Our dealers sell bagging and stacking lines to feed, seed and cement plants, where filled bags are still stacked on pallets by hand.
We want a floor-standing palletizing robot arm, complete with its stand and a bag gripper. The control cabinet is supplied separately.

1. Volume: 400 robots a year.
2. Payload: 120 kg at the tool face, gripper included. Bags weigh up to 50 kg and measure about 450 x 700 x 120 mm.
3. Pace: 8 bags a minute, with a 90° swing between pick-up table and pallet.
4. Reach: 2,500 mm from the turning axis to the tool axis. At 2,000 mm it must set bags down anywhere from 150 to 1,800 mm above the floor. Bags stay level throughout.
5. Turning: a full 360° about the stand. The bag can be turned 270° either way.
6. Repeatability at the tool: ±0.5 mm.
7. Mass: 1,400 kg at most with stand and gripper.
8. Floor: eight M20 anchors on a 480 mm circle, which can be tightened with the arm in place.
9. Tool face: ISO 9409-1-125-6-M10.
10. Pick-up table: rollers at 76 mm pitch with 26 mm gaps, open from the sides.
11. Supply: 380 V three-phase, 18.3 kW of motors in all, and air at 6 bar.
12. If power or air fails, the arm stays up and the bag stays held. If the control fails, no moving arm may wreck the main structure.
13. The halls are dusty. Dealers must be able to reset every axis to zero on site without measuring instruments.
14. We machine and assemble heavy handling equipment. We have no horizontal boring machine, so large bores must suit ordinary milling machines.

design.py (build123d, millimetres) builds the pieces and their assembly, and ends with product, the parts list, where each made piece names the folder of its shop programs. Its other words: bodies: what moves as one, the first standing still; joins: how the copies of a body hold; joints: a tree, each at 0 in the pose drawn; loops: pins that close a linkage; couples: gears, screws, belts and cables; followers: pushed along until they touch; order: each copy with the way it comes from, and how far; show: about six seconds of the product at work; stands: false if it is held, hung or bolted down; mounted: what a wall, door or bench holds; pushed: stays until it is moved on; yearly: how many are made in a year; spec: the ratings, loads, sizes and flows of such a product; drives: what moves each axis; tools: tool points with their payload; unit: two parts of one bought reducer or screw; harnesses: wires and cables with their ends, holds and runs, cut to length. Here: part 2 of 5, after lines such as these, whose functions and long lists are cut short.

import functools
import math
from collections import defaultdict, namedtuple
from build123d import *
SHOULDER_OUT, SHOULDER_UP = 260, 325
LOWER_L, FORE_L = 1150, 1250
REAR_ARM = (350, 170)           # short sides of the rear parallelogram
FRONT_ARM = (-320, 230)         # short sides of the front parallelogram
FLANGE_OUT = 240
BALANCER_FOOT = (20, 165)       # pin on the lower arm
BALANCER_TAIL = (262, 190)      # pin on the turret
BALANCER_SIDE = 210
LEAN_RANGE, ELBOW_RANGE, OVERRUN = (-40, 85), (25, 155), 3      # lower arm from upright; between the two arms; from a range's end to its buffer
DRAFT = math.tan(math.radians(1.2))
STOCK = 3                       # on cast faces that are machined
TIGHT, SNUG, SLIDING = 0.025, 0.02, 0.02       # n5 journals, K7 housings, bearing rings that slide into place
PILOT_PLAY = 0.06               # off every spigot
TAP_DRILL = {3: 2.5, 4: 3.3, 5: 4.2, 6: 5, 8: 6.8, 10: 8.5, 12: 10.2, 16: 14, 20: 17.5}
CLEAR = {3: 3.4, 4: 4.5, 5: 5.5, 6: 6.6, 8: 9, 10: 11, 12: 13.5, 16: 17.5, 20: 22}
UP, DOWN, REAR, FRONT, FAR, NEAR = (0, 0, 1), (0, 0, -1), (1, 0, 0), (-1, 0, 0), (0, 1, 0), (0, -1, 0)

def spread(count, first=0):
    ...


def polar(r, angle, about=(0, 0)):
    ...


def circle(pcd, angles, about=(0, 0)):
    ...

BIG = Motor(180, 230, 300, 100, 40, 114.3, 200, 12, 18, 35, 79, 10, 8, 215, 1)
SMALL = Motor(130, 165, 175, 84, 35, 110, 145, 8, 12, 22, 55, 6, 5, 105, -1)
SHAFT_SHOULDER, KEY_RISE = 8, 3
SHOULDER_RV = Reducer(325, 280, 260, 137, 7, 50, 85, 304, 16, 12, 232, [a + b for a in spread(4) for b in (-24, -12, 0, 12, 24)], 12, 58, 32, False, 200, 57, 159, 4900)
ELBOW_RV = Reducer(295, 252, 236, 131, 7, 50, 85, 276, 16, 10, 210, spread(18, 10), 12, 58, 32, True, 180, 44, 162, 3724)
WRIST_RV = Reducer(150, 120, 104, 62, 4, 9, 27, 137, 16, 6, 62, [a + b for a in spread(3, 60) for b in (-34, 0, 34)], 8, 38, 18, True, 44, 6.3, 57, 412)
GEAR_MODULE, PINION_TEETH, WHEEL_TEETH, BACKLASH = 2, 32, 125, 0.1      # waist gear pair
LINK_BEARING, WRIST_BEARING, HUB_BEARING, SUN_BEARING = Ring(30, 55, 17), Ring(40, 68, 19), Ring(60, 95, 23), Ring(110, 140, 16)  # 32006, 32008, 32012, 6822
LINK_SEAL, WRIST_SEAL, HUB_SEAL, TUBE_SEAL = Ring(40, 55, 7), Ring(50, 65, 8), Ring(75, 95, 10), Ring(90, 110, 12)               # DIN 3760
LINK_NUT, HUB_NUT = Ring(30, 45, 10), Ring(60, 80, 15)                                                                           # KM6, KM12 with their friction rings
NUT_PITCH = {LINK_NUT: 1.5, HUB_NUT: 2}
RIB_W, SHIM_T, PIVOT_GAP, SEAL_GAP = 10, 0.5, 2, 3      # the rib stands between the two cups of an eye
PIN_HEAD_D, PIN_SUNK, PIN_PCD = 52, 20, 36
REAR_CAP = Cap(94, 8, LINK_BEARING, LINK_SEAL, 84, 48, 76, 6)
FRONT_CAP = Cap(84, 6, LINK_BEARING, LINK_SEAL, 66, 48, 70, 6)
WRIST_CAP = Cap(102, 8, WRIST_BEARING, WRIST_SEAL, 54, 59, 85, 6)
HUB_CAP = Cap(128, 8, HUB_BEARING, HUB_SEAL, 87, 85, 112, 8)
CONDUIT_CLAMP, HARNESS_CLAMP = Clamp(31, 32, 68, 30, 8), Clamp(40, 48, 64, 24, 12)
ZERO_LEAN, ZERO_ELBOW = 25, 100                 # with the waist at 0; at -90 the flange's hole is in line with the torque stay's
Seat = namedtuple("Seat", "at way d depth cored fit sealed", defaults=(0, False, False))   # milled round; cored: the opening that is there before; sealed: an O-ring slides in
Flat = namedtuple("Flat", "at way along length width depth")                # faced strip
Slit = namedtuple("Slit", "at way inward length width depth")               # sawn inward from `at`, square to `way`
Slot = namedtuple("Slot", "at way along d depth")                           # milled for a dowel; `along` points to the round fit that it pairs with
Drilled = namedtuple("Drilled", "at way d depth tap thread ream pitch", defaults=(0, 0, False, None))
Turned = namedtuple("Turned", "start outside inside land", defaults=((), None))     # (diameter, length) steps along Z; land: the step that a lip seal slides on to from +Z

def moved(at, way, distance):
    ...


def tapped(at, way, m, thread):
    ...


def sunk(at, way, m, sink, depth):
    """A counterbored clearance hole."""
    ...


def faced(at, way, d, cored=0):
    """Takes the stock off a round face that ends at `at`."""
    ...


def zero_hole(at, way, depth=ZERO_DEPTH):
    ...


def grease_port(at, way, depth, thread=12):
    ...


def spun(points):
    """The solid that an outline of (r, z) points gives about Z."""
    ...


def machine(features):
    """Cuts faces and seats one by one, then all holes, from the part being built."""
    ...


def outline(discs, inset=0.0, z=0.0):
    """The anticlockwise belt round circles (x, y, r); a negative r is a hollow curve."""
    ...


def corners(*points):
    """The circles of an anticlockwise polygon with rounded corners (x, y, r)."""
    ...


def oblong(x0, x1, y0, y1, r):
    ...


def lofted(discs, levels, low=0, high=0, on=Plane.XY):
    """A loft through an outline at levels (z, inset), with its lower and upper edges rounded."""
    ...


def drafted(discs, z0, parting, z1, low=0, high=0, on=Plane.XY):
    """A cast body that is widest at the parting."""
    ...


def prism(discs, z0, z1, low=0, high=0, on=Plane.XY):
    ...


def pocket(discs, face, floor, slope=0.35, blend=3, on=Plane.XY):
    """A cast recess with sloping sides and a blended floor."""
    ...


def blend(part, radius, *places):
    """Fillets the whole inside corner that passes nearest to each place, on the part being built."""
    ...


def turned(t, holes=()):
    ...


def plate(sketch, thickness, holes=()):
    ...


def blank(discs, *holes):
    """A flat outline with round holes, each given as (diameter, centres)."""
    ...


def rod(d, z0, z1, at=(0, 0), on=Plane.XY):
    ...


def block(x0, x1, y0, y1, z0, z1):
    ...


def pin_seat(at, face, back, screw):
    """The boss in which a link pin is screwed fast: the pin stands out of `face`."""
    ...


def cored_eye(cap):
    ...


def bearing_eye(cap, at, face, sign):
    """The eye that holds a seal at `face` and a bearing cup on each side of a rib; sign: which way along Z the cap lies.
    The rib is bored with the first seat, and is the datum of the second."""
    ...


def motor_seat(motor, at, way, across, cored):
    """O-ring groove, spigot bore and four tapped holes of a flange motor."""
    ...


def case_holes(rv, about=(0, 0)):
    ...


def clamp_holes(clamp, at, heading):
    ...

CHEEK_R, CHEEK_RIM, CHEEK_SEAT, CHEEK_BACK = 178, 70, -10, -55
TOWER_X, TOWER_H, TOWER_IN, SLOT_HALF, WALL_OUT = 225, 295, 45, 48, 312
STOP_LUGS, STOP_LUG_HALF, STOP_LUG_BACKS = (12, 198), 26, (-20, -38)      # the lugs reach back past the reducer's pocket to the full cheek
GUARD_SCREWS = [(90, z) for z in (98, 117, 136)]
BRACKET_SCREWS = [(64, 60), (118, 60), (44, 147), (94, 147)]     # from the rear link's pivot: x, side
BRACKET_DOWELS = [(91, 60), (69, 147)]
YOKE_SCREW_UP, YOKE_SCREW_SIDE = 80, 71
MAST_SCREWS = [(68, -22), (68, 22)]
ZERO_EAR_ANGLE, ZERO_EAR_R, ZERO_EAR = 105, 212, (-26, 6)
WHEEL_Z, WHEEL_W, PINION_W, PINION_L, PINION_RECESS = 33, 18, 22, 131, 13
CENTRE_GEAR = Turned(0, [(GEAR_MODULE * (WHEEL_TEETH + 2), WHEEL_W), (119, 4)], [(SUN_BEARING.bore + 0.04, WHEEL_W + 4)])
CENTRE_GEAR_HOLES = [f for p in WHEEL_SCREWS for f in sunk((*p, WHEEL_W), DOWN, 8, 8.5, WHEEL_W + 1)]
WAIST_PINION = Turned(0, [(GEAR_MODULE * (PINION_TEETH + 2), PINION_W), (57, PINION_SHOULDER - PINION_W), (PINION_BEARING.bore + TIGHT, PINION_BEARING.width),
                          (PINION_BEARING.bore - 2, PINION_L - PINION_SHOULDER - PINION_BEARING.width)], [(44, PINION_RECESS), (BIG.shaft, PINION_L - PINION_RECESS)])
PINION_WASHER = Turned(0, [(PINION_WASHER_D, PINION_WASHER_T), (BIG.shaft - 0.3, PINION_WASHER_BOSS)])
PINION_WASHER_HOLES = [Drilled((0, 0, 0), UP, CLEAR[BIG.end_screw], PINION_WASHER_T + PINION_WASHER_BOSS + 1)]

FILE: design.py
def tooth_gaps(teeth, width):
    """The gaps of an involute spur gear, 20 degrees, with a tooth on +X."""
    pitch_r = GEAR_MODULE * teeth / 2
    base_r, root_r, tip_r = pitch_r * math.cos(math.radians(20)), pitch_r - 1.25 * GEAR_MODULE, pitch_r + 1.1 * GEAR_MODULE
    involute = lambda r: math.degrees(math.tan(a := math.acos(min(base_r / r, 1))) - a)
    half = lambda r: 90 / teeth + math.degrees(BACKLASH / 2 / pitch_r) - involute(pitch_r) + involute(r)
    low = max(base_r, root_r)
    flanks = [[polar(r, sign * half(r)) for r in (root_r, low, (low + tip_r) / 2, tip_r)] for sign in (-1, 1)]
    edges = [Edge.make_three_point_arc(*f[1:]) for f in flanks] + [Edge.make_line(flanks[0][k], flanks[1][k]) for k in (0, 3)]
    edges += [Edge.make_line(*f[:2]) for f in flanks if low > root_r]
    gap = Pos(0, 0, -1) * Solid.extrude(Face(Wire(edges)), (0, 0, width + 2))
    return [Rot(0, 0, a) * gap for a in spread(teeth, 180 / teeth)]


def make_centre_gear():
    with BuildPart() as part:
        add(turned(CENTRE_GEAR, CENTRE_GEAR_HOLES))
        add(tooth_gaps(WHEEL_TEETH, WHEEL_W), mode=Mode.SUBTRACT)
    return part.part


def make_waist_pinion():
    with BuildPart() as part:
        add(turned(WAIST_PINION))
        add(tooth_gaps(PINION_TEETH, PINION_W), mode=Mode.SUBTRACT)
        add(block(0, BIG.shaft / 2 + KEY_RISE + 0.3, -BIG.key / 2, BIG.key / 2, 0, PINION_L), mode=Mode.SUBTRACT)   # DIN 6885 keyway
    return part.part


def make_pinion_washer():
    return turned(PINION_WASHER, PINION_WASHER_HOLES)


# ---------------------------------------------------------------- brackets on the turret
REAR_EYE = (130, 130 + REAR_CAP.eye)                    # the rear link's eyes
BRACKET_HEAD, BRACKET_MID = (48, REAR_EYE[0] - PIVOT_GAP), 100
BRACKET_DROP, BRACKET_FOOT_T = SHOULDER_UP + REAR_ARM[1] - TOWER_H, 24
LINK_BRACKET_CUTS = [
    *pin_seat((0, 0), BRACKET_HEAD[1], BRACKET_HEAD[0], 60),
    Flat((60, -BRACKET_DROP - 5, 102), FAR, REAR, 170, 130, 5),
    *[f for x, s in BRACKET_SCREWS for f in sunk((x, -BRACKET_DROP + BRACKET_FOOT_T + 2, s), NEAR, 10, 6, BRACKET_FOOT_T + 3)],
    *[Drilled((x, -BRACKET_DROP, s), FAR, 10.03, BRACKET_FOOT_T + 6, ream=True) for x, s in BRACKET_DOWELS],      # a slip fit; the dowels are fast in the turret
]


@functools.cache
def link_bracket_casting():
    foot = -BRACKET_DROP + BRACKET_FOOT_T
    with BuildPart() as part:
        add(drafted([(0, 0, 36), (-2, foot - 8, 10), (112, foot - 8, 10), (-380, -290, 511)], 75, BRACKET_MID, 124, 5, 5))
        for face, floor in ((75, 88), (124, 111)):
            add(pocket(corners((4, foot + 6, 9), (96, foot + 6, 9), (36, -42, 9), (-12, -48, 9)), face, floor, 0.25), mode=Mode.SUBTRACT)
        add(lofted(corners((24, foot + 12, 5), (70, foot + 12, 5), (14, -58, 5)), [(70, -2), (BRACKET_MID, 0), (130, -2)]), mode=Mode.SUBTRACT)
        add(drafted([(0, 0, 42)], BRACKET_HEAD[0] - STOCK, BRACKET_MID, BRACKET_HEAD[1] + STOCK))
        add(drafted(oblong(-17, 136, -BRACKET_DROP - 4, foot + 1, 6), TOWER_IN, BRACKET_MID, 160, 3, 3))
        blend(part, 5, (53, foot, 124), (14, -40, 124))
    return part.part


def make_link_bracket():
    with BuildPart() as part:
        add(link_bracket_casting())
        machine(LINK_BRACKET_CUTS)
    return part.part


YOKE_BACK, YOKE_LUG, YOKE_SEAM = BALANCER_TAIL[0] - TOWER_X, (50, 94), 1
EYE_W, TAIL_PIN_D, TAIL_PIN_HALF, FOOT_PIN_D = 50, 50, 70, 40
TAIL_PIN_SCREWS = [(0, y) for y in (-16, 0, 16)]
YOKE_CUTS = [
    Flat((-YOKE_BACK - 4, 0, 70), REAR, FAR, 230, 60, 4),
    Seat((0, 0, EYE_W / 2 - STOCK), UP, 76, STOCK + 0.5), Seat((0, 0, EYE_W / 2 + 0.5), UP, TAIL_PIN_D, TAIL_PIN_HALF - EYE_W / 2 - 0.5, 0, True),
    *[f for y in (-YOKE_SCREW_UP, YOKE_SCREW_UP) for f in sunk((25, y, YOKE_SCREW_SIDE), FRONT, 12, 35, 26 + YOKE_BACK)],
    *[f for p in TAIL_PIN_SCREWS for f in sunk((*p, YOKE_LUG[1]), DOWN, 6, 9, YOKE_LUG[1] - TAIL_PIN_HALF + 1)],
]
TAIL_PIN = Turned(-TAIL_PIN_HALF, [(TAIL_PIN_D - 0.05, 2 * TAIL_PIN_HALF)])
TAIL_PIN_HOLES = [tapped((*p, -way[2] * TAIL_PIN_HALF), way, 6, 13) for way in (UP, DOWN) for p in TAIL_PIN_SCREWS]


@functools.cache
def balancer_bracket_casting():
    parting = YOKE_LUG[1] - 8
    with BuildPart() as part:
        add(drafted([(-YOKE_BACK + 3, -95, 7), (-14, -84, 18), (34, 0, 40), (-14, 84, 18), (-YOKE_BACK + 3, 95, 7)], YOKE_LUG[0], parting, YOKE_LUG[1], 4, 4))
        add(drafted([(2, -48, 8), (33, 0, 38), (2, 48, 8)], YOKE_SEAM, YOKE_LUG[0] + 5, YOKE_LUG[0] + 5, low=3))     # hood round the balancer's eye
        add(lofted([(0, 0, 43)], [(0, -1), (YOKE_LUG[0], 1)]), mode=Mode.SUBTRACT)
        add(drafted([(0, 0, 35)], EYE_W / 2 - STOCK, YOKE_LUG[0] + 5, YOKE_LUG[0] + 5))
        add(drafted([(8, -36, 9), (30, 0, 30), (8, 36, 9)], EYE_W / 2 + 4, YOKE_LUG[0] + 5, YOKE_LUG[0] + 5))
        blend(part, 3, (43, 0, EYE_W / 2 + 4))
    return part.part


def make_balancer_bracket():
    with BuildPart() as part:
        add(balancer_bracket_casting())
        machine(YOKE_CUTS)
    return part.part


def make_tail_pin():
    return turned(TAIL_PIN, TAIL_PIN_HOLES)


# ---------------------------------------------------------------- lower arm
ARM_REAR, ARM_FRONT, ARM_IN, ARM_OUT, ARM_PARTING, ARM_WALL = -66, 150, 130, 320, 140, 16
ARM_SEAT, FOOT_OUT, LEG_IN, HEAD_OUT, HEAD_FLOOR, ELBOW_SEAT = CHEEK_SEAT + SHOULDER_RV.seat, 150, 266, 190, 178, 135
HEAD_AT = (LOWER_L, 0)
ARM_UPPER = [(830, ARM_REAR - 400, -400), (*HEAD_AT, ARM_FRONT), (420, ARM_FRONT + 1000, -1000), (*BALANCER_FOOT, 58)]
ARM_INNER = [(0, 0, 172), (320, ARM_REAR - 300, -300), *ARM_UPPER]
ARM_OUTER = [(45, 135, 95), (150, ARM_REAR + 165, 165), *ARM_UPPER]
ARM_HOLE, ARM_SLOT = (535, 42, 37), [(620, 42, 34), (686, 42, 34)]
ARM_CLAMPS = [(225, 50), (845, 50)]
STUB_SCREWS = circle(132, spread(12), HEAD_AT)
Pad = namedtuple("Pad", "name length height screws past")      # past: degrees from the end of the range to where it meets
BUFFER_W, BUFFER_FOOT, BUFFER_FROM, ARM_LUG_Z = 50, 7, 184, 12
BUFFER = Pad("Buffer", 50, 40, [(0, 0)], OVERRUN)
FORWARD_BUFFER = Pad("Forward buffer", 100, 70, [(-28, 0), (28, 0)], 1)      # takes the loaded arm's 2.7 kJ in 39 mm, or 9.5 degrees, at 160 kN at most
ELBOW_LUG, ELBOW_LUG_R, ELBOW_LUG_Z, ELBOW_ZERO_R = (171, 195), (162, 220), 70, 178     # its flanks, as angles about the elbow


def buffer_seat(pad, meets, angle, z):
    """The seat of a buffer that points along `angle` and ends at `meets`."""
    return Plane((*polar(-pad.height, angle, meets), z), (*polar(1, angle + 90), 0), (*polar(1, angle), 0))


def shoulder_buffer(pad, lug, lean, sign):
    ray = lug - 90 - lean - sign * pad.past
    return buffer_seat(pad, polar(-STOP_LUG_HALF, ray + sign * 90, polar(BUFFER_FROM + pad.length / 2, ray)), ray + sign * 90, ARM_LUG_Z + BUFFER_W / 2)


def elbow_buffer(flank, opening, sign):
    """Its seat leans with the draft of both lugs."""
    ray = flank - 180 + opening - sign * OVERRUN
    seat = buffer_seat(BUFFER, polar(sum(ELBOW_LUG_R) / 2, ray), ray + sign * 90, ELBOW_LUG_Z + BUFFER_W / 2 - 2)
    return Plane(seat.origin, seat.x_dir, seat.z_dir + Vector(0, 0, DRAFT))


def seat_corner(seat, x, back=0, r=6):
    return (*tuple(seat.from_local_coords((x, 0, -back)))[:2], r)


# Two buffers on the lower arm lie flat on the turret's lugs, and two on the forearm on the flanks of the lower arm's lug.
SHOULDER_PADS = (BUFFER, FORWARD_BUFFER)
SHOULDER_BUFFERS = [*map(shoulder_buffer, SHOULDER_PADS, STOP_LUGS, LEAN_RANGE, (-1, 1))]
ELBOW_BUFFERS = [*map(elbow_buffer, ELBOW_LUG, ELBOW_RANGE, (1, -1))]
ARM_DRAIN = (50, -78, FOOT_OUT - 1)
# The elbow's grease comes from the forearm, passes the reducer and leaves by a well inside the carrier's O-ring and the rim of the head
HEAD_PORT_ANGLE, HEAD_WELL_ANGLE = 40, 45      # between the carrier's screws; between the stub shaft's
HEAD_DRAIN = (*polar(ARM_FRONT, HEAD_PORT_ANGLE, HEAD_AT), ELBOW_SEAT + 12)
FOOT_PIN_FACE, FOOT_PIN_END, FOOT_PIN_TIP = ARM_OUT + 1, 146, 25
FORK_JAWS = (BALANCER_SIDE - EYE_W / 2 - 2, BALANCER_SIDE + EYE_W / 2 + 2)
FOOT_PIN_SCREWS = circle(62, spread(6))
LOWER_ARM_CUTS = [
    faced((0, 0, ARM_SEAT), UP, 366, SHOULDER_RV.body - 10), faced((0, 0, ARM_SEAT + 54), UP, SHOULDER_RV.body - 12),
    Seat((0, 0, ARM_SEAT), UP, SHOULDER_RV.body, 54, SHOULDER_RV.body - 16, True, True),
    *[tapped((*p, ARM_SEAT), UP, SHOULDER_RV.case_m, 24) for p in case_holes(SHOULDER_RV)],
    faced((*HEAD_AT, ARM_IN), UP, ELBOW_RV.body + 24), Seat((*HEAD_AT, ARM_IN), UP, ELBOW_RV.carrier, ELBOW_SEAT - ARM_IN, 0, True),
    zero_hole((*polar(ZERO_EAR_R, ZERO_EAR_ANGLE - 90 - ZERO_LEAN), ARM_LUG_Z), UP), zero_hole((LOWER_L - ELBOW_ZERO_R, 0, ELBOW_LUG_Z), UP),
    Seat((*HEAD_AT, HEAD_FLOOR + STOCK), DOWN, 170, STOCK, 0, True),
    *[f for p in circle(ELBOW_RV.out_pcd, ELBOW_RV.out_at, HEAD_AT) for f in sunk((*p, HEAD_FLOOR + STOCK), DOWN, 12, 14, 47)],
    *[tapped((*p, HEAD_FLOOR), DOWN, 10, 22) for p in STUB_SCREWS],
    faced((*BALANCER_FOOT, FOOT_PIN_FACE), DOWN, 96),
    Seat((*BALANCER_FOOT, FOOT_PIN_FACE), DOWN, FOOT_PIN_D, FOOT_PIN_FACE - FORK_JAWS[1] + 0.5, 0, True),
    Drilled((*BALANCER_FOOT, FORK_JAWS[0]), DOWN, FOOT_PIN_TIP, FORK_JAWS[0] - FOOT_PIN_END + 2, ream=True),
    *[tapped((BALANCER_FOOT[0] + x, BALANCER_FOOT[1] + y, FOOT_PIN_FACE), DOWN, 6, 14) for x, y in FOOT_PIN_SCREWS],
    *[tapped((*p, ARM_OUT), DOWN, 6, 19) for at in ARM_CLAMPS for p in clamp_holes(CONDUIT_CLAMP, at, 0)],
    *[tapped((*p, ARM_OUT), DOWN, 10, 20) for p in ((655, -16), (692, 8))],        # for the user's equipment
    *[tapped(tuple(seat.from_local_coords(p)), tuple(-seat.z_dir), 8, 16) for pad, seat in zip(SHOULDER_PADS, SHOULDER_BUFFERS) for p in pad.screws],
    Seat(moved(ARM_DRAIN, UP, 1), DOWN, 18, 1), grease_port(ARM_DRAIN, DOWN, 22),
    *[Seat((*polar(r, HEAD_WELL_ANGLE, HEAD_AT), ELBOW_SEAT), UP, d, 16) for r, d in ((26, 36), (47, 33))],
    grease_port(HEAD_DRAIN, (*polar(-1, HEAD_PORT_ANGLE), 0), 89),
]
FOOT_PIN = Turned(FOOT_PIN_END - FOOT_PIN_FACE, [(FOOT_PIN_TIP - 0.05, FORK_JAWS[0] + 1 - FOOT_PIN_END), (FOOT_PIN_D - 0.05, FOOT_PIN_FACE - FORK_JAWS[0] - 1), (78, 6)])
FOOT_PIN_HOLES = [Drilled((*p, 6), DOWN, CLEAR[6], 7) for p in FOOT_PIN_SCREWS]


@functools.cache
def lower_arm_room():
    def section(x, rear, floor):
        front, roof = ARM_FRONT - ARM_WALL, ARM_OUT - ARM_WALL
        return Plane.YZ.location * outline(corners((rear, floor, 12), (front, floor, 12), (front, roof, 40), (rear, roof, 40)), z=x)
    rear, floor = ARM_REAR + ARM_WALL, ARM_IN + ARM_WALL
    with BuildPart() as room:
        add(Solid.make_loft([section(222, rear, 94), section(480, rear, floor), section(870, rear, floor), section(985, 36, floor)], ruled=True))
        add(drafted([ARM_HOLE], ARM_OUT - 30, ARM_OUT - 30, ARM_OUT + 50))
        add(drafted(ARM_SLOT, ARM_IN - 50, ARM_IN + 30, ARM_IN + 30))
    return room.part


@functools.cache
def lower_arm_fork():
    """The gap between the foot and the outer leg, and the leg's window."""
    along = Plane(origin=(0, 0, 0), x_dir=REAR, z_dir=NEAR)
    with BuildPart() as gap:
        add(prism(corners((-120, FOOT_OUT, 5), (204, FOOT_OUT, 20), (204, LEG_IN, 70), (-120, LEG_IN, 5)), -280, 130, on=along))
        add(lofted(corners((2, 82, 14), (106, -16, 14), (98, 92, 14)), [(LEG_IN - 5, 0), (ARM_OUT - 14, -2), (ARM_OUT + 1, -12)]))
        for z0, z1 in ((FOOT_OUT - 1, FORK_JAWS[0]), (FORK_JAWS[1], LEG_IN + 1)):
            add(rod(68, z0, z1, BALANCER_FOOT), mode=Mode.SUBTRACT)
    return gap.part


@functools.cache
def lower_arm_body():
    low, chamfer_z = ARM_SEAT - STOCK, ARM_OUT - 36
    with BuildPart() as part:
        add(lofted(ARM_INNER, [(low, (ARM_PARTING - low) * DRAFT), (ARM_PARTING, 0), (FOOT_OUT - 3, 3), (FOOT_OUT, 10)]))
        outer = lofted(ARM_OUTER, [(ARM_PARTING, 0), (chamfer_z, (chamfer_z - ARM_PARTING) * DRAFT), (ARM_OUT, 28)])
        add(outer.fillet(16, [e for e in outer.edges() if e.bounding_box().min.Z > chamfer_z - 1 and e.bounding_box().size.Z < 1]))
        # the inner face climbs from the foot to the beam
        add(prism(corners((228, low, 60), (150, low, 2), (150, 20, 2), (1400, 20, 2), (1400, ARM_IN, 2), (480, ARM_IN, 400)), -300, 300, on=Plane.XZ), mode=Mode.SUBTRACT)
        # the head is a plate, so that the bell crank can swing beside it
        relief = corners((1012, 300, 30), (1000, 14, 40), (830, -105, 30), (830, -300, 30), (1400, -300, 30), (1400, 300, 30))
        add(pocket(relief, ARM_OUT, HEAD_OUT, 0.08, 8), mode=Mode.SUBTRACT)
        walls = [e for f in part.faces() if f.center().Z > HEAD_OUT + 25 and 0.07 < f.normal_at().Z < 0.09 for e in f.edges()]
        add(part.solid().fillet(8, [e for e in walls if walls.count(e) == 1 and e.bounding_box().max.Z > HEAD_OUT + 10]), mode=Mode.REPLACE)
        add(pocket([(*HEAD_AT, 127)], HEAD_OUT, HEAD_FLOOR + STOCK), mode=Mode.SUBTRACT)
        add(pocket([(0, 0, SHOULDER_RV.body / 2 - STOCK)], low, ARM_SEAT + 54 - STOCK, 0.03), mode=Mode.SUBTRACT)
        add(pocket([(BALANCER_FOOT[0] + 3, BALANCER_FOOT[1] + 29, 15)], low, low + 55, 0.04), mode=Mode.SUBTRACT)      # evens out the wall
        add(drafted([(*BALANCER_FOOT, 44)], LEG_IN + 5, LEG_IN + 5, FOOT_PIN_FACE + STOCK))
        add(drafted([(*HEAD_AT, ELBOW_RV.body / 2 + 9)], ARM_IN - STOCK, ARM_IN + 1, ARM_IN + 1))       # stock of the face that turns past the reducer's case
        # lug of the shoulder's buffers
        lug = [seat_corner(seat, x * (pad.length / 2 + 2), r=4) for pad, seat in zip(SHOULDER_PADS, SHOULDER_BUFFERS) for x in (-1, 1)]
        add(prism(corners(*lug[:2], (314, -34, 12), *lug[2:]), ARM_LUG_Z, low + 24, low=3))
        (first, last), (inner, outer) = ELBOW_LUG, ELBOW_LUG_R
        add(drafted(corners(*((*polar(r, a, HEAD_AT), 7) for r, a in ((inner, first), (outer, first), (outer, last), (inner, last)))), ELBOW_LUG_Z, ARM_IN + 5, ARM_IN + 5, low=3))
        blend(part, 8, (LOWER_L - outer, 0, ARM_IN))
    return part.part


def lower_arm_casting():
    with BuildPart() as part:
        add(lower_arm_body())
        add(lower_arm_room(), mode=Mode.SUBTRACT)
        add(lower_arm_fork(), mode=Mode.SUBTRACT)
    return part.part


def make_lower_arm():
    with BuildPart() as part:
        add(lower_arm_casting())
        machine(LOWER_ARM_CUTS)
    return part.part


def make_foot_pin():
    return turned(FOOT_PIN, FOOT_PIN_HOLES)


# ---------------------------------------------------------------- forearm (+Y is its underside)
FORE_HALF, FORE_WALL, FORE_HUB_R, FORE_END_R, FORE_END_HALF = 60, 10, 162, 55, 63
FORE_SEAT, FORE_MOTOR = ELBOW_SEAT - ELBOW_RV.seat, -30
FORE_TIP = (FORE_L, 0)
FOREARM = [(0, 0, FORE_HUB_R), (170, 1332, 1500), (*FORE_TIP, FORE_END_R - 4), (780, 4024, -4000), (330, 385, -335)]
FORE_CLAMPS = [((250, -62), 35), ((780, -42), 12)]
FORE_CORE_HOLES = [(250, -62, 22), (780, -42, 22), (1060, -18, 14)]
FORE_COPE_HOLE, TIP_BORE = (178, -115, 20), 45      # the core is held down here and through the eye at the tip
FORE_PORT_ANGLE = 130
FORE_NIPPLE = (*polar(FORE_HUB_R, FORE_PORT_ANGLE), 0)
FORE_LUG_L, FORE_LUG_TOP, FORE_ZERO_LUG = 58, 120, (-4, FORE_HALF - 2)
FORE_LUGS = [seat_corner(seat, 0, FORE_LUG_L / 2)[:2] for seat in ELBOW_BUFFERS]
DROOP_RANGE, CAM_R, CAM_HALF, SWITCH_ANGLE = (-13, 97), 68, 18, 186       # forearm below level; the land that the wrist's switch sees within this range
FOREARM_CUTS = [
    Seat((0, 0, FORE_HALF), DOWN, ELBOW_RV.od + 5, FORE_HALF - FORE_SEAT, ELBOW_RV.body - 10),
    Seat((0, 0, FORE_SEAT), DOWN, ELBOW_RV.body, 48, ELBOW_RV.body - 12, True, True),
    *[tapped((*p, FORE_SEAT), DOWN, ELBOW_RV.case_m, 20) for p in case_holes(ELBOW_RV)],
    faced((0, 0, FORE_MOTOR), UP, BIG.corner + 6, 70), *motor_seat(BIG, (0, 0, FORE_MOTOR), UP, REAR, 70)[:2],
    *[Drilled((*p, FORE_MOTOR), UP, TAP_DRILL[12], 24, 12, 20) for p in circle(BIG.pcd, spread(4, 45))],
    faced((*FORE_TIP, FORE_END_HALF), DOWN, 118), faced((*FORE_TIP, -FORE_END_HALF), UP, 118),
    Seat((*FORE_TIP, FORE_END_HALF), DOWN, TIP_BORE, 2 * FORE_END_HALF + 0.5, TIP_BORE - 2 * STOCK, True),
    *[faced((*at, FORE_LUG_TOP), DOWN, 84) for at in FORE_LUGS], *[tapped(tuple(seat.origin), tuple(-seat.z_dir), 8, 16) for seat in ELBOW_BUFFERS],
    zero_hole((*polar(ELBOW_ZERO_R, ZERO_ELBOW), FORE_ZERO_LUG[1]), DOWN, 66),
    *[tapped((*p, -FORE_HALF), UP, 6, 13) for at, heading in FORE_CLAMPS for p in clamp_holes(CONDUIT_CLAMP, at, heading)],
    grease_port(FORE_NIPPLE, (*polar(-1, FORE_PORT_ANGLE), 0), 50),
]


@functools.cache
def forearm_room():
    inner = FORE_HALF - FORE_WALL
    with BuildPart() as room:
        add(lofted(FOREARM, [(-inner, FORE_WALL), (inner, FORE_WALL)], 8, 8))
        add(rod(2 * FORE_HUB_R + 4, -100, 100), mode=Mode.SUBTRACT)
        add(block(110, FORE_L - 62, -300, 300, -100, 100), mode=Mode.INTERSECT)
        for hole in FORE_CORE_HOLES:
            add(drafted([hole], -FORE_HALF - 45, -inner + 5, -inner + 5))
        add(drafted([FORE_COPE_HOLE], inner - 5, inner - 5, FORE_HALF + 45))
        add(drafted(oblong(FORE_L - 80, FORE_L, -15, 15, 5), -18, 0, 18, 3, 3))
        add(lofted(oblong(120, 262, -84, 30, 24), [(inner - 20, 12), (inner + 1, 0)], low=6), mode=Mode.SUBTRACT)      # thick wall under the buffer's lug
    return room.part

@functools.cache
def forearm_body():
    with BuildPart() as part:
        add(drafted(FOREARM, -FORE_HALF, 0, FORE_HALF, 10, 10))
        add(drafted([(*FORE_TIP, FORE_END_R)], -FORE_END_HALF - STOCK, 0, FORE_END_HALF + STOCK))
        add(lofted(oblong(260, 382, -85, -15, 10), [(FORE_HALF - 2, 0), (FORE_HALF + 3, 4)]))       # clamping pad
        add(lofted(corners((318, -112, 10), (505, -100, 10), (505, 15, 10), (318, 15, 10)), [(-FORE_HALF - 3, 4), (-FORE_HALF + 2, 0)]))       # pad on the motor's side
        blend(part, 5, (FORE_L - FORE_END_R, 0, FORE_HALF), (320, -15, FORE_HALF), (400, 15, -FORE_HALF))
        for seat in ELBOW_BUFFERS:      # their lugs
            half, proud = BUFFER_W / 2 + 3, -seat.origin.Z * DRAFT
            add(drafted(corners(*(seat_corner(seat, *p) for p in ((-half, proud), (half, proud), (half, FORE_LUG_L), (-half, FORE_LUG_L)))), 0, 0, FORE_LUG_TOP + STOCK))
        add(drafted(corners((-226, 2, 10), (-238, -70, 10), (-120, -95, 10), (-120, 2, 10)), -12, 0, FORE_HALF - 2, 5, 5))        # tail under the second lug
        add(Rot(0, 0, ZERO_ELBOW) * drafted([(150, 0, 20), (ELBOW_ZERO_R, 0, 12)], FORE_ZERO_LUG[0], 0, FORE_ZERO_LUG[1], 3, 3))
        first, last = (SWITCH_ANGLE - 180 - droop - sign * OVERRUN for droop, sign in zip(DROOP_RANGE[::-1], (1, -1)))
        land = Face(Wire.make_polygon([(r, 0, z) for r, z in ((40, -CAM_HALF - 2), (CAM_R - 0.5, -CAM_HALF), (CAM_R, 0), (CAM_R - 0.5, CAM_HALF), (40, CAM_HALF + 2))]))
        add(Pos(*FORE_TIP) * Rot(0, 0, first) * Solid.revolve(land, last - first, Axis.Z))
        add(pocket([(0, 0, ELBOW_RV.body / 2 - STOCK)], FORE_HALF, 0.5, 0.03), mode=Mode.SUBTRACT)
        add(pocket([(0, 0, 142)], -FORE_HALF, FORE_MOTOR - STOCK, 0.6, 6), mode=Mode.SUBTRACT)
        add(lofted([(0, 0, 35)], [(-40, -1.5), (0, 0), (2, -0.1)]), mode=Mode.SUBTRACT)
    return part.part


def forearm_casting():
    with BuildPart() as part:
        add(forearm_body())
        add(forearm_room(), mode=Mode.SUBTRACT)
    return part.part


def make_forearm():
    with BuildPart() as part:
        add(forearm_casting())
        machine(FOREARM_CUTS)
    return part.part


# ---------------------------------------------------------------- levelling linkage
HUB_FACE, CRANK_IN, CRANK_MID, CRANK_OUT = 205, 222, 245, 268
FRONT_EYE = (129, 129 + FRONT_CAP.eye)                  # the front link's upper eye
HORN_EYE = (72, 72 + FRONT_CAP.eye)
CRANK_REAR_BOSS, CRANK_FRONT_BOSS, FRONT_BOSS = (REAR_EYE[1] + PIVOT_GAP, 294), (FRONT_EYE[1] + PIVOT_GAP, 280), (HORN_EYE[1] + PIVOT_GAP, 198)
CRANK = [(0, 0, 30), (520, -620, -762), (*REAR_ARM, 38), (45, 830, -678), (*FRONT_ARM, 22), (-760, -690, -994)]
CRANK_PLATE_SCREWS = [(-205, 168), (-172, 150)]
CRANK_CLAMP = ((-222, 236), 50)
BELL_CRANK_CUTS = [
    *bearing_eye(HUB_CAP, (0, 0), HUB_FACE, 1), *pin_seat(REAR_ARM, *CRANK_REAR_BOSS, 60), *pin_seat(FRONT_ARM, *CRANK_FRONT_BOSS, 60),
    *[tapped((*p, CRANK_OUT), DOWN, 6, 14) for p in CRANK_PLATE_SCREWS],
]
REAR_LINK_MID, REAR_LINK_HALF, FRONT_LINK_MID, FRONT_LINK_HALF = sum(REAR_EYE) / 2, 28, 165, 20
KNOT_FROM, KNOT_RISE, FRONT_LINK_BAYS = 85, 2, 4        # the solid bosses between the front link's bays
FRONT_LINK_KNOTS = [KNOT_FROM + k * (FORE_L - 2 * KNOT_FROM) / FRONT_LINK_BAYS for k in range(FRONT_LINK_BAYS + 1)]
REAR_LINK_CUTS = [*bearing_eye(REAR_CAP, (0, 0), REAR_EYE[0], 1), *bearing_eye(REAR_CAP, HEAD_AT, REAR_EYE[1], -1)]
FRONT_LINK_CUTS = [*bearing_eye(FRONT_CAP, (0, 0), FRONT_EYE[1], -1), *pin_seat(FORE_TIP, *FRONT_BOSS, 40)]


@functools.cache
def bell_crank_body():
    with BuildPart() as part:
        add(drafted(CRANK, CRANK_IN, CRANK_MID, CRANK_OUT, 4, 4))
        for face, floor in ((CRANK_IN, CRANK_IN + 9), (CRANK_OUT, CRANK_OUT - 9)):
            add(pocket([(x, y, r - 11) for x, y, r in CRANK], face, floor), mode=Mode.SUBTRACT)
        slot = [(*polar(102, 52), 13), (0, 1, 113.8), (*polar(102, 112), 13), (0, -1, -89.4)]
        add(lofted(slot, [(CRANK_IN, -3), (CRANK_MID, 0), (CRANK_OUT, -3)]), mode=Mode.SUBTRACT)
        add(drafted([(*p, 12) for p in CRANK_PLATE_SCREWS], CRANK_MID, CRANK_MID, CRANK_OUT))
        add(drafted([(0, 0, 74)], HUB_FACE - STOCK, CRANK_MID, CRANK_OUT + 8, high=5))
        add(drafted([(0, 0, 65)], CRANK_OUT, CRANK_OUT, HUB_FACE + HUB_CAP.eye + STOCK))
        add(drafted([(*REAR_ARM, 48)], CRANK_REAR_BOSS[0] - STOCK, CRANK_MID, CRANK_REAR_BOSS[1] + STOCK))
        add(drafted([(*FRONT_ARM, 43)], CRANK_FRONT_BOSS[0] - STOCK, CRANK_MID, CRANK_FRONT_BOSS[1] + STOCK))
        blend(part, 3, (-65, 0, CRANK_OUT + 8))
        for at, (face, _) in ((REAR_ARM, CRANK_REAR_BOSS), (FRONT_ARM, CRANK_FRONT_BOSS)):
            add(pocket([(*at, PIN_HEAD_D / 2 - STOCK)], face - STOCK, face + PIN_SUNK - STOCK, 0.04), mode=Mode.SUBTRACT)
    return part.part


def make_bell_crank():
    with BuildPart() as part:
        add(bell_crank_body())
        machine(BELL_CRANK_CUTS)
    return part.part


@functools.cache
def rear_link_body():
    middle, faces = LOWER_L / 2, (REAR_LINK_MID - REAR_LINK_HALF, REAR_LINK_MID + REAR_LINK_HALF)
    groove = [(148, -34, 25), (middle, 1001, 1130), (510, -102, 27), (middle, 1001, -1076)]
    with BuildPart() as part:
        add(drafted([(0, 0, 40), (middle, 1003, 1150), (*HEAD_AT, 40), (middle, 1000, -1060)], faces[0], REAR_LINK_MID, faces[1], 6, 6))
        for face, sign in zip(faces, (1, -1)):
            for discs in (groove, [(LOWER_L - x, y, r) for x, y, r in groove[::-1]]):
                add(pocket(discs, face, face + sign * 16, 0.25, 5), mode=Mode.SUBTRACT)
            for at in ((88, -20), (middle, -104), (LOWER_L - 88, -20)):
                add(pocket([(*at, 18)], face, face + sign * 6), mode=Mode.SUBTRACT)
        for at in ((0, 0), HEAD_AT):
            add(drafted([(*at, 48)], REAR_EYE[0] - STOCK, REAR_LINK_MID, REAR_EYE[1] + STOCK))
        blend(part, 8, (48, 0, faces[1]), (LOWER_L - 48, 0, faces[1]))
    return part.part


def make_rear_link():
    with BuildPart() as part:
        add(rear_link_body())
        machine(REAR_LINK_CUTS)
    return part.part


@functools.cache
def front_link_body():
    faces = FRONT_LINK_MID - FRONT_LINK_HALF, FRONT_LINK_MID + FRONT_LINK_HALF
    with BuildPart() as part:
        add(drafted([(0, 0, 26), (*FORE_TIP, 26)], faces[0], FRONT_LINK_MID, faces[1], 4, 4))
        for face, sign in zip(faces, (1, -1)):
            for x0, x1 in zip(FRONT_LINK_KNOTS, FRONT_LINK_KNOTS[1:]):
                add(pocket([(x0 + 32, 0, 16), (x1 - 32, 0, 16)], face, face + sign * 11, 0.25), mode=Mode.SUBTRACT)
        for x in FRONT_LINK_KNOTS:
            add(drafted([(x, 0, 14)], faces[0] - KNOT_RISE, FRONT_LINK_MID, faces[1] + KNOT_RISE))
        add(drafted([(0, 0, 43)], FRONT_EYE[0] - STOCK, FRONT_LINK_MID, FRONT_EYE[1] + STOCK))
        add(drafted([(*FORE_TIP, 43)], FRONT_BOSS[0] - STOCK, FRONT_LINK_MID, FRONT_BOSS[1] + STOCK))
        blend(part, 8, (43, 0, faces[1]), (FORE_L - 43, 0, faces[1]))
    return part.part


def make_front_link():
    with BuildPart() as part:
        add(front_link_body())
        machine(FRONT_LINK_CUTS)
    return part.part


def journal(bearing, nut):
    """Sliding seat of two cones, thread relief and the thread of the lock nut that preloads them, which runs two pitches past its friction ring"""
    return [(bearing.bore - SLIDING, 2 * bearing.width + RIB_W - 3), (bearing.bore - 3, 4), (bearing.bore, nut.width + 2 * NUT_PITCH[nut])]


def cap_profile(cap, spigot):
    hollow = 0 if cap is WRIST_CAP else CAP_HOLLOW
    return Turned(-spigot, [(cap.bearing.od - PILOT_PLAY, spigot), (cap.od, cap.thick)], [(cap.bearing.od - 7, spigot + hollow), (0, cap.thick - hollow)])


def cap_spigot(cap):
    """The wrist's caps back their cups; the others are only centred."""
    return WRIST_SPIGOT - SHIM_T if cap is WRIST_CAP else 4


def cap_holes(cap):
    return [f for p in circle(cap.pcd, spread(cap.count)) for f in sunk((*p, cap.thick), DOWN, 6, cap.thick - CAP_GRIP, cap.thick + 1)]


CAP_GRIP, WRIST_SPIGOT, STUB_FLANGE_T = 4, 18, 18
CAP_HOLLOW = 3      # room for the end of the pin
LINK_PIN = Turned(-PIN_SUNK, [(PIN_HEAD_D - 0.03, PIN_SUNK + 1), (LINK_SEAL.bore, PIVOT_GAP - 1 + LINK_SEAL.width + SEAL_GAP), *journal(LINK_BEARING, LINK_NUT)], land=1)
LINK_PIN_HOLES = [Drilled((*p, -PIN_SUNK), UP, TAP_DRILL[8], 16.5, 8, 13.5) for p in circle(PIN_PCD, spread(6))]
STUB_SHAFT = Turned(0, [(170 - PILOT_PLAY, STUB_FLANGE_T), (HUB_SEAL.bore, HUB_FACE + HUB_SEAL.width + SEAL_GAP - HEAD_FLOOR - STUB_FLANGE_T), *journal(HUB_BEARING, HUB_NUT)], land=1)
STUB_SHAFT_HOLES = [f for x, y in STUB_SCREWS for f in sunk((x - LOWER_L, y, STUB_FLANGE_T), DOWN, 10, 10, STUB_FLANGE_T + 1)]


def make_link_pin():
    return turned(LINK_PIN, LINK_PIN_HOLES)


def make_stub_shaft():
    return turned(STUB_SHAFT, STUB_SHAFT_HOLES)


def pivot_cap(cap):
    return turned(cap_profile(cap, cap_spigot(cap)), cap_holes(cap))


def make_rear_cap():
    return pivot_cap(REAR_CAP)


def make_front_cap():
    return pivot_cap(FRONT_CAP)


def make_wrist_cap():
    return pivot_cap(WRIST_CAP)


def make_hub_cap():
    return pivot_cap(HUB_CAP)


# ---------------------------------------------------------------- wrist (origin on its pivot, Z up)
FLANGE_AT = (-FLANGE_OUT, 0)
WRIST_HALF, WRIST_IN, WRIST_RIM, WRIST_FLOOR, WRIST_MOTOR, WRIST_SEAT = 108, 86, 22, -52, -20, -94
EAR_IN, WRIST_PARTING = FORE_END_HALF + 5, 104      # cores form what lies between the two partings
EAR_OUT = EAR_IN + WRIST_CAP.eye
WRIST_SHOULDER = EAR_OUT - WRIST_SPIGOT - WRIST_BEARING.width
WRIST_CARRIER = WRIST_SEAT - WRIST_RV.seat
WRIST_CLAMP, WRIST_PAD = (-130, -4), 128
STAY_R, STAY_W, STAY_T, STAY_PIN_D, STAY_SCREWS = 116, 36, 6, 12, [(0, -14), (0, -36)]      # fork that keeps the rotary union from turning and lets it float
STAY_DOWELS, STAY_DOWEL_D, STAY_DOWEL_L = [(-11, -25), (11, -25)], 5, 16       # it also carries the zero hole of the flange
STAY_FACE = Plane((-FLANGE_OUT, STAY_R, 0), FRONT, FAR)
SWITCH_X, SWITCH_L, SWITCH_W, SWITCH_SCREWS = -CAM_R - 4, 50, 26, [(-24, -8), (-24, 8)]     # it stops the drives short of the front link's dead points
WRIST_MOTOR_SCREWS = circle(SMALL.pcd, spread(4, 45), FLANGE_AT)
WRIST_GREASE = [(*polar(WRIST_HALF - 1, a, FLANGE_AT), -42) for a in (180, 155)]        # inlet and vent; the outlet is in the tool flange


def sideways(features):
    """Features given along Z, turned so that +Z points to the bell crank's side."""
    turn = lambda p: (p[0], -p[2], p[1])
    return [f._replace(at=turn(f.at), way=turn(f.way)) for f in features]


WRIST_CUTS = [
    faced((*FLANGE_AT, WRIST_SEAT), UP, 170, WRIST_RV.body - 8), Seat((*FLANGE_AT, WRIST_SEAT), UP, WRIST_RV.body, 37, WRIST_RV.body - 8, True, True),
    *[tapped((*p, WRIST_SEAT), UP, WRIST_RV.case_m, 15) for p in case_holes(WRIST_RV, FLANGE_AT)],
    faced((*FLANGE_AT, WRIST_MOTOR), DOWN, SMALL.square + 5, 60), *[faced((*p, WRIST_MOTOR), DOWN, 20) for p in WRIST_MOTOR_SCREWS],
    *motor_seat(SMALL, (*FLANGE_AT, WRIST_MOTOR), DOWN, REAR, 60),
    *sideways([f for sign in (1, -1) for f in (
        faced((0, 0, sign * EAR_OUT), (0, 0, -sign), 112, cored_eye(WRIST_CAP)),
        Seat((0, 0, sign * EAR_OUT), (0, 0, -sign), WRIST_BEARING.od, EAR_OUT - WRIST_SHOULDER + 2, cored_eye(WRIST_CAP), True),
        Seat((0, 0, sign * (WRIST_SHOULDER - 2)), (0, 0, -sign), WRIST_SEAL.od, 11, cored_eye(WRIST_CAP), None),
        Seat((0, 0, sign * (WRIST_SHOULDER - 13)), (0, 0, -sign), WRIST_CAP.rib, WRIST_SHOULDER - 12.5 - EAR_IN, cored_eye(WRIST_CAP)),
        *[tapped((*p, sign * EAR_OUT), (0, 0, -sign), 6, 14) for p in circle(WRIST_CAP.pcd, spread(WRIST_CAP.count))])]),
    *sideways(bearing_eye(FRONT_CAP, FRONT_ARM, HORN_EYE[1], -1)),
    *[tapped((x, WRIST_PAD, z), NEAR, 6, 15) for x, z in clamp_holes(CONDUIT_CLAMP, WRIST_CLAMP, 0)],
    faced((-FLANGE_OUT, STAY_R, -25), NEAR, 66), *[tapped(tuple(STAY_FACE.from_local_coords(p)), NEAR, 8, 16) for p in STAY_SCREWS],
    faced((SWITCH_X - 32, 0, WRIST_MOTOR), DOWN, 66), *[tapped((SWITCH_X + x, y, WRIST_MOTOR), DOWN, 4, 11) for x, y in SWITCH_SCREWS],
    *[Drilled(tuple(STAY_FACE.from_local_coords(p)), NEAR, STAY_DOWEL_D, STAY_DOWEL_L - STAY_T + 2, ream=True) for p in STAY_DOWELS],
    *[grease_port(at, tuple(Vector(-FLANGE_OUT - at[0], -at[1]).normalized()), 62) for at in WRIST_GREASE],
]
# One of two halves, which slide into the forearm through the wrist's ears; a tie bolt clamps their collars on its faces
SHAFT_END, COLLAR_T = WRIST_SHOULDER + WRIST_BEARING.width, 7
WRIST_SHAFT = Turned(FORE_END_HALF - 42, [(TIP_BORE - SLIDING, 42), (WRIST_CAP.rib - 2, COLLAR_T), (WRIST_SEAL.bore, WRIST_SHOULDER - FORE_END_HALF - COLLAR_T),
                                          (WRIST_BEARING.bore + TIGHT, WRIST_BEARING.width)], land=2)
WRIST_SHAFT_HOLES = [Drilled((0, 0, SHAFT_END), DOWN, CLEAR[12], SHAFT_END - WRIST_SHAFT.start + 1)]
# Tool face: ISO 9409-1-125-6-M10, 160 h8 outside and 80 H7 inside. The flange's Z points down, from the reducer's carrier.
FLANGE_D, FLANGE_T, FLANGE_PILOT, FLANGE_PCD, FLANGE_FLOOR, FLANGE_GRIP = 160, 23, 80, 125, 15, 6.5
FLANGE_SCREWS, FLANGE_DOWEL, FLANGE_DRAIN_ANGLE = circle(FLANGE_PCD, spread(6, 30)), (FLANGE_PCD / 2, 0), 120
FLANGE_DRAIN = (*polar(FLANGE_D / 2, FLANGE_DRAIN_ANGLE), FLANGE_FLOOR / 2)     # from the carrier's bore, the lowest place of the reducer's grease
TOOL_FLANGE = Turned(-2, [(FLANGE_D - 0.03, FLANGE_T + 2)], [(WRIST_RV.carrier, 2), (0, FLANGE_FLOOR), (FLANGE_PILOT, FLANGE_T - FLANGE_FLOOR)])
TOOL_FLANGE_HOLES = [*[f for p in circle(WRIST_RV.out_pcd, WRIST_RV.out_at) for f in sunk((*p, FLANGE_FLOOR), DOWN, 8, FLANGE_FLOOR - FLANGE_GRIP, FLANGE_FLOOR + 1)],
                     *[tapped((*p, FLANGE_T), DOWN, 10, FLANGE_T + 6) for p in FLANGE_SCREWS], Drilled((*FLANGE_DOWEL, FLANGE_T), DOWN, 10, 12, ream=True),
                     Drilled((*polar(14, FLANGE_DRAIN_ANGLE), 0), UP, 10, 11), grease_port(FLANGE_DRAIN, (*polar(-1, FLANGE_DRAIN_ANGLE), 0), 20),
                     Drilled(FLANGE_DRAIN, (*polar(-1, FLANGE_DRAIN_ANGLE), 0), 7, FLANGE_D / 2 - 15), zero_hole((-FLANGE_D / 2, 0, FLANGE_T / 2), REAR)]
STAY_HOLES = [zero_hole((0, WRIST_CARRIER - FLANGE_T / 2, STAY_T), DOWN, STAY_T + 3), Drilled((*STAY_DOWELS[0], STAY_T), DOWN, STAY_DOWEL_D, STAY_T + 3, ream=True),
              Slot((*STAY_DOWELS[1], STAY_T), DOWN, FRONT, STAY_DOWEL_D + SLIDING, STAY_T + 0.5)]


@functools.cache
def wrist_casting():
    side = Plane.XZ
    with BuildPart() as part:
        tub = lambda half, end: [(*FLANGE_AT, half), (end, -half + 14, 14), (end, half - 14, 14)]
        opening = lambda discs, sign: lofted(discs, sorted((sign * (WRIST_PARTING + z), -abs(z) * DRAFT) for z in (-40, 0, 40)), on=side)
        add(drafted(tub(WRIST_HALF, -92), WRIST_FLOOR, WRIST_RIM, WRIST_RIM, 5, 5))
        horn = [(0, 0, 49), (60, 510, -450), (*FRONT_ARM, 20), (-440, 90, -150), (-262, -39, 10)]
        add(drafted(horn, WRIST_IN, WRIST_PARTING, WRIST_HALF + 4, 5, 5, side))
        add(drafted([(0, 0, 49), (-170, 24, 20), (-240, 0, 16), (-240, -37, 12)], -WRIST_HALF - 4, -WRIST_PARTING, -WRIST_IN, 5, 5, side))
        add(drafted(tub(WRIST_IN + 2, -30), WRIST_MOTOR - 2, 40, 40, low=2), mode=Mode.SUBTRACT)
        pads = [[(*FLANGE_AT, SMALL.square / 2 + 0.5)], *([(*p, 9)] for p in WRIST_MOTOR_SCREWS), oblong(SWITCH_X - SWITCH_L - 4, SWITCH_X - 10, -16, 16, 5)]
        for pad in pads:
            add(drafted(pad, WRIST_MOTOR - 5, WRIST_MOTOR - 5, WRIST_MOTOR + STOCK))
        add(opening(corners((-204, -2, 6), (-88, -2, 6), (-88, 26, 6), (-204, 82, 6)), 1), mode=Mode.SUBTRACT)
        for x, half, top, face in ((WRIST_CLAMP[0], 18, 41, WRIST_PAD), (-FLANGE_OUT, STAY_W / 2 + 2, -3, STAY_R + STOCK)):
            add(drafted(oblong(x - half, x + half, -46, top, 6), -face, -WRIST_PARTING, -WRIST_PARTING, on=side))
        for sign in (1, -1):
            add(drafted([(0, 0, 53)], *sorted(sign * z for z in (EAR_IN, WRIST_PARTING, EAR_OUT + STOCK)), on=side))
        add(drafted([(*FRONT_ARM, 43)], HORN_EYE[0] - STOCK, WRIST_PARTING, HORN_EYE[1] + STOCK, on=side))
        add(lofted([(*FLANGE_AT, 82)], [(WRIST_SEAT - STOCK, 4), (WRIST_FLOOR + 1, 0)]))
        blend(part, 6, (-FLANGE_OUT - 82, 0, WRIST_FLOOR), (FRONT_ARM[0] + 24, -WRIST_HALF - 4, FRONT_ARM[1] - 36))
        for at, cap, sign in (((0, 0), WRIST_CAP, 1), ((0, 0), WRIST_CAP, -1), (FRONT_ARM, FRONT_CAP, 1)):
            add(opening([(*at, cored_eye(cap) / 2)], sign), mode=Mode.SUBTRACT)
        add(Pos(*FLANGE_AT) * spun([(0, -110), (57.5, -110), (56, -55), (50, -36), (30, -36), (29, 0), (0, 0)]), mode=Mode.SUBTRACT)
    return part.part


def make_wrist_housing():
    with BuildPart() as part:
        add(wrist_casting())
        machine(WRIST_CUTS)
    return part.part


def make_wrist_shaft():
    return turned(WRIST_SHAFT, WRIST_SHAFT_HOLES)


def torque_stay_blank():
    pin = WRIST_CARRIER - FLANGE_T - UNION_H + UNION_PORT_Z
    with BuildSketch() as sketch:
        add(blank(oblong(-STAY_W / 2, STAY_W / 2, pin - 9, -4, 4)))
        with Locations((0, pin - 9)):
            SlotOverall(42, STAY_PIN_D + 0.4, rotation=90, mode=Mode.SUBTRACT)
        chamfer(sketch.vertices().sort_by_distance((0, pin - 9))[:2], 2)
        with Locations(*STAY_SCREWS):
            Circle(CLEAR[8] / 2, mode=Mode.SUBTRACT)
    return sketch.sketch


def make_torque_stay():
    return plate(torque_stay_blank(), STAY_T, STAY_HOLES)


def make_tool_flange():
    return turned(TOOL_FLANGE, TOOL_FLANGE_HOLES)


# ---------------------------------------------------------------- cable holders
GUARD_T, GUARD_CLAMP = 6, (-8, 117)
GUARD_SLOTS = [(x, GUARD_CLAMP[1] + z) for x in (GUARD_CLAMP[0], GUARD_CLAMP[0] + 22) for z in (-17, 17)]
CLAMP_PLATE_T, CRANK_PLATE_T = 4, 8
CRANK_PLATE_HOLES = [tapped((*p, CRANK_PLATE_T), DOWN, 6, CRANK_PLATE_T + 3) for p in clamp_holes(CONDUIT_CLAMP, *CRANK_CLAMP)]
MAST_T, MAST_W, MAST_H, MAST_FOOT, MAST_X, MAST_CLAMP_H = 4, 80, 72, 36, HARNESS_CLAMP.height, 56       # holds the harness on the waist's axis


def guard_plate_blank():
    with BuildSketch() as sketch:
        add(blank(oblong(-86, 108, 85, 149, 3), (CLEAR[6], GUARD_SCREWS)))
        with Locations(*GUARD_SLOTS):
            SlotOverall(12, 6, mode=Mode.SUBTRACT)
    return sketch.sketch


def clamp_plate_blank():
    return blank(oblong(-42, 42, -43, 43, 5), (CLEAR[6], clamp_holes(CONDUIT_CLAMP, (0, 0), 0)))


def crank_plate_blank():
    upper, lower = clamp_holes(CONDUIT_CLAMP, *CRANK_CLAMP)
    return blank([(*CRANK_PLATE_SCREWS[0], 12), (*CRANK_PLATE_SCREWS[1], 12), (*lower, 17), (*upper, 17)], (CLEAR[6], CRANK_PLATE_SCREWS))


def make_guard_plate():
    return plate(guard_plate_blank(), GUARD_T)


def make_clamp_plate():
    return plate(clamp_plate_blank(), CLAMP_PLATE_T)


def make_crank_plate():
    return plate(crank_plate_blank(), CRANK_PLATE_T, CRANK_PLATE_HOLES)


def make_cable_mast():
    with BuildPart() as part:
        with BuildSketch(Plane.XZ) as section:
            Polygon((0, 0), (MAST_FOOT, 0), (MAST_FOOT, MAST_T), (MAST_T, MAST_T), (MAST_T, MAST_H), (0, MAST_H), align=None)
            fillet(section.vertices().sort_by_distance((MAST_T, MAST_T))[0], MAST_T)
            fillet(section.vertices().sort_by_distance((0, 0))[0], 2 * MAST_T)
        extrude(amount=MAST_W / 2, both=True)
        machine([Drilled((x - MAST_X, y, MAST_T), DOWN, CLEAR[6], MAST_T + 1) for x, y in MAST_SCREWS])
        machine([Drilled((MAST_T, y, MAST_CLAMP_H), FRONT, CLEAR[6], MAST_T + 1) for _, y in clamp_holes(HARNESS_CLAMP, (0, 0), 0)])
    return part.part


# ---------------------------------------------------------------- gripper (origin in the recess of its mounting plate, X along the bag)
UNION_H, UNION_OD, UNION_PORT_Z, UNION_OUTLET_Z = 44, FLANGE_D + 16, 30, 11.5
# The union is screwed to the tool flange by itself. Its own threads and dowel for the gripper lie between those screws
UNION_TURN, UNION_GRIP, UNION_THREAD = 20, 20, 21
UNION_SCREWS, MOUNT_DOWEL = circle(FLANGE_PCD, spread(6, 30 + UNION_TURN)), polar(FLANGE_PCD / 2, 210 - UNION_TURN)
MOUNT_W, MOUNT_L, MOUNT_T, MOUNT_RIM = 210, 300, 12, 3      # the rim stands round a recess that centres on the union's 160 h8
RAIL_D, RAIL_WALL, RAIL_L, RAIL_X = 30, 5, 760, 75      # a key passes between the rails to the flange screws
BLOCK_W, BLOCK_T, BLOCK_H, BLOCK_BORE_Z, BLOCK_Y = 224, 30, 80, 56, 135
BLOCK_SCREW_X, BLOCK_DOWEL_X, BEAM_DOWEL_D, BEAM_DOWEL_L = (-92, -44, 44, 92), (-72, 72), 8, 24       # they bear the 590 N m of one cylinder alone
PINCH_X, PINCH_SLIT = 101, 2        # each bore is slit, and a screw draws it shut on its rail
RAIL_Z = -MOUNT_T - BLOCK_BORE_Z
FORK_Y, BEAM_L, BEAM_W, BEAM_T = 230, 640, 50, 25
BEAM_Z = RAIL_Z - BLOCK_BORE_Z - BEAM_T / 2
HANGER_T, HANGER_DROP, HANGER_SCREW_Y = 15, 46, 14
SHAFT_D, SHAFT_HUB_R, BUSH_OD, BUSH_FLANGE_D, BUSH_FLANGE = 35, 30, 41, 47, 2
SHAFT_L = BEAM_L + 2 * HANGER_T + 10
SWING_T, BAR_AT, BAR_W, BAR_L = 10, (45, -115), 30, 660
SWING_X = BEAM_L / 2 - BUSH_FLANGE - 0.5 - SWING_T
FINGERS, FINGER_PITCH, FINGER_D, FINGER_DOWN, FINGER_R, FINGER_IN, FINGER_TIP = 8, 76, 16, 130, 35, 170, 3
FINGER_X = [FINGER_PITCH * (k - (FINGERS - 1) / 2) for k in range(FINGERS)]
LEVER_X, LEVER_PIN = 228, polar(85, 240)
ANCHOR_OUT, CLEVIS_PIN_D = 32, 16
FORK_BORE, FORK_STROKE, FORK_BAR = 80, 80, 6        # 225 N m on each fork holds a 75 kg bag at full swing
PRESS_BORE, PRESS_STROKE, PRESS_BAR = 50, 60, 1.5
PRESS_BODY_L, PRESS_Z, PRESS_L, PRESS_W, PRESS_T, PRESS_LIP = 180, -285, 400, 170, 3, 22
PRESS_MOUNT = [(x, y) for x in (-23.25, 23.25) for y in (-23.25, 23.25)]       # ISO 15552, bore 50
PRESS_SCREWS = [(x, y) for x in (-20, 20) for y in (-20, 20)]
VALVE_DROP, VALVE_SCREW_X, ANCHOR_SCREW_X, ANCHOR_T = 20, 60, 25, 8
BLOCK_SCREWS = [(x, y) for x in BLOCK_SCREW_X for y in (-BLOCK_Y, BLOCK_Y)]
MOUNT_CUTS = [Seat((0, 0, MOUNT_RIM), DOWN, FLANGE_D, MOUNT_RIM, 0, True), Drilled((*MOUNT_DOWEL, 0), DOWN, 10, MOUNT_T + 4, ream=True),
              *[Drilled((*p, 0), DOWN, CLEAR[10], MOUNT_T + 1) for p in FLANGE_SCREWS], *[Drilled((*p, 0), DOWN, CLEAR[8], MOUNT_T + 1) for p in PRESS_MOUNT],
              *[Drilled((*p, MOUNT_RIM), DOWN, CLEAR[8], MOUNT_RIM + MOUNT_T + 1) for p in BLOCK_SCREWS]]
RAIL_BLOCK_CUTS = [*[Seat((x, BLOCK_T / 2, -BLOCK_BORE_Z), NEAR, RAIL_D + 0.1, BLOCK_T + 0.5, 0, True) for x in (-RAIL_X, RAIL_X)],
                   *[tapped((x, 0, 0), DOWN, 8, 18) for x in BLOCK_SCREW_X], *[Drilled((x, 0, 0), DOWN, BEAM_DOWEL_D, BEAM_DOWEL_L / 2 + 2, ream=True) for x in BLOCK_DOWEL_X],
                   *[tapped((x, -BLOCK_T / 2, -VALVE_DROP), FAR, 5, 14) for x in (-VALVE_SCREW_X, VALVE_SCREW_X)],
                   *[Slit((-way[0] * BLOCK_W / 2, 0, -BLOCK_BORE_Z), UP, way, BLOCK_T, PINCH_SLIT, BLOCK_W / 2 - RAIL_X - RAIL_D / 2 + 2) for way in (REAR, FRONT)],
                   *[f for x in (-PINCH_X, PINCH_X) for f in (Drilled((x, 0, -BLOCK_H), UP, CLEAR[8], BLOCK_H - BLOCK_BORE_Z), tapped((x, 0, PINCH_SLIT / 2 - BLOCK_BORE_Z), UP, 8, 18))]]
SIDE_BEAM_HOLES = [*[Drilled((x, 0, BEAM_T / 2), DOWN, CLEAR[8], BEAM_T + 1) for x in BLOCK_SCREW_X],
                   Drilled((BLOCK_DOWEL_X[0], 0, BEAM_T / 2), DOWN, BEAM_DOWEL_D, BEAM_DOWEL_L / 2 + 2, ream=True),
                   Slot((BLOCK_DOWEL_X[1], 0, BEAM_T / 2), DOWN, FRONT, BEAM_DOWEL_D + SLIDING, BEAM_DOWEL_L / 2 + 1),
                   *[tapped((-way[0] * BEAM_L / 2, y, 0), way, 8, 20) for way in (REAR, FRONT) for y in (-HANGER_SCREW_Y, HANGER_SCREW_Y)],
                   *[tapped((-LEVER_X + x, -BEAM_W / 2, 0), FAR, 8, 20) for x in (-ANCHOR_SCREW_X, ANCHOR_SCREW_X)]]
HANGER_CUTS = [Seat((0, -HANGER_DROP, HANGER_T), DOWN, BUSH_OD, HANGER_T + 0.5, 0, True),
               *[Drilled((x, 0, HANGER_T), DOWN, CLEAR[8], HANGER_T + 1) for x in (-HANGER_SCREW_Y, HANGER_SCREW_Y)]]
FINGER_BAR_HOLES = [Drilled((x, 0, BAR_W / 2), DOWN, FINGER_D, BAR_W + 1) for x in FINGER_X]
FORK_LEVER_HOLES = [Drilled((*LEVER_PIN, SWING_T), DOWN, CLEVIS_PIN_D, SWING_T + 4, ream=True)]


def swing_arm_blank():
    with BuildSketch() as sketch:
        add(blank([(0, 0, SHAFT_HUB_R), (*BAR_AT, 31)], (SHAFT_D + 0.3, [(0, 0)])))
        with Locations(BAR_AT):
            RectangleRounded(BAR_W + 0.4, BAR_W + 0.4, 3, mode=Mode.SUBTRACT)
    return sketch.sketch


def fork_lever_blank():
    return blank([(0, 0, SHAFT_HUB_R), (*LEVER_PIN, 18)], (SHAFT_D + 0.3, [(0, 0)]))


def make_mounting_plate():
    with BuildPart() as part:
        with Locations((0, 0, MOUNT_RIM)):
            Box(MOUNT_W, MOUNT_L, MOUNT_RIM + MOUNT_T, align=(Align.CENTER, Align.CENTER, Align.MAX))
        machine(MOUNT_CUTS)
    return part.part


def make_rail_block():
    with BuildPart() as part:
        Box(BLOCK_W, BLOCK_T, BLOCK_H, align=(Align.CENTER, Align.CENTER, Align.MAX))
        machine(RAIL_BLOCK_CUTS)
    return part.part


def make_rail():
    with BuildPart() as part:
        with BuildSketch(Plane.XZ):
            Circle(RAIL_D / 2)
            Circle(RAIL_D / 2 - RAIL_WALL, mode=Mode.SUBTRACT)
        extrude(amount=RAIL_L / 2, both=True)
    return part.part


def make_side_beam():
    with BuildPart() as part:
        Box(BEAM_L, BEAM_W, BEAM_T)
        machine(SIDE_BEAM_HOLES)
    return part.part
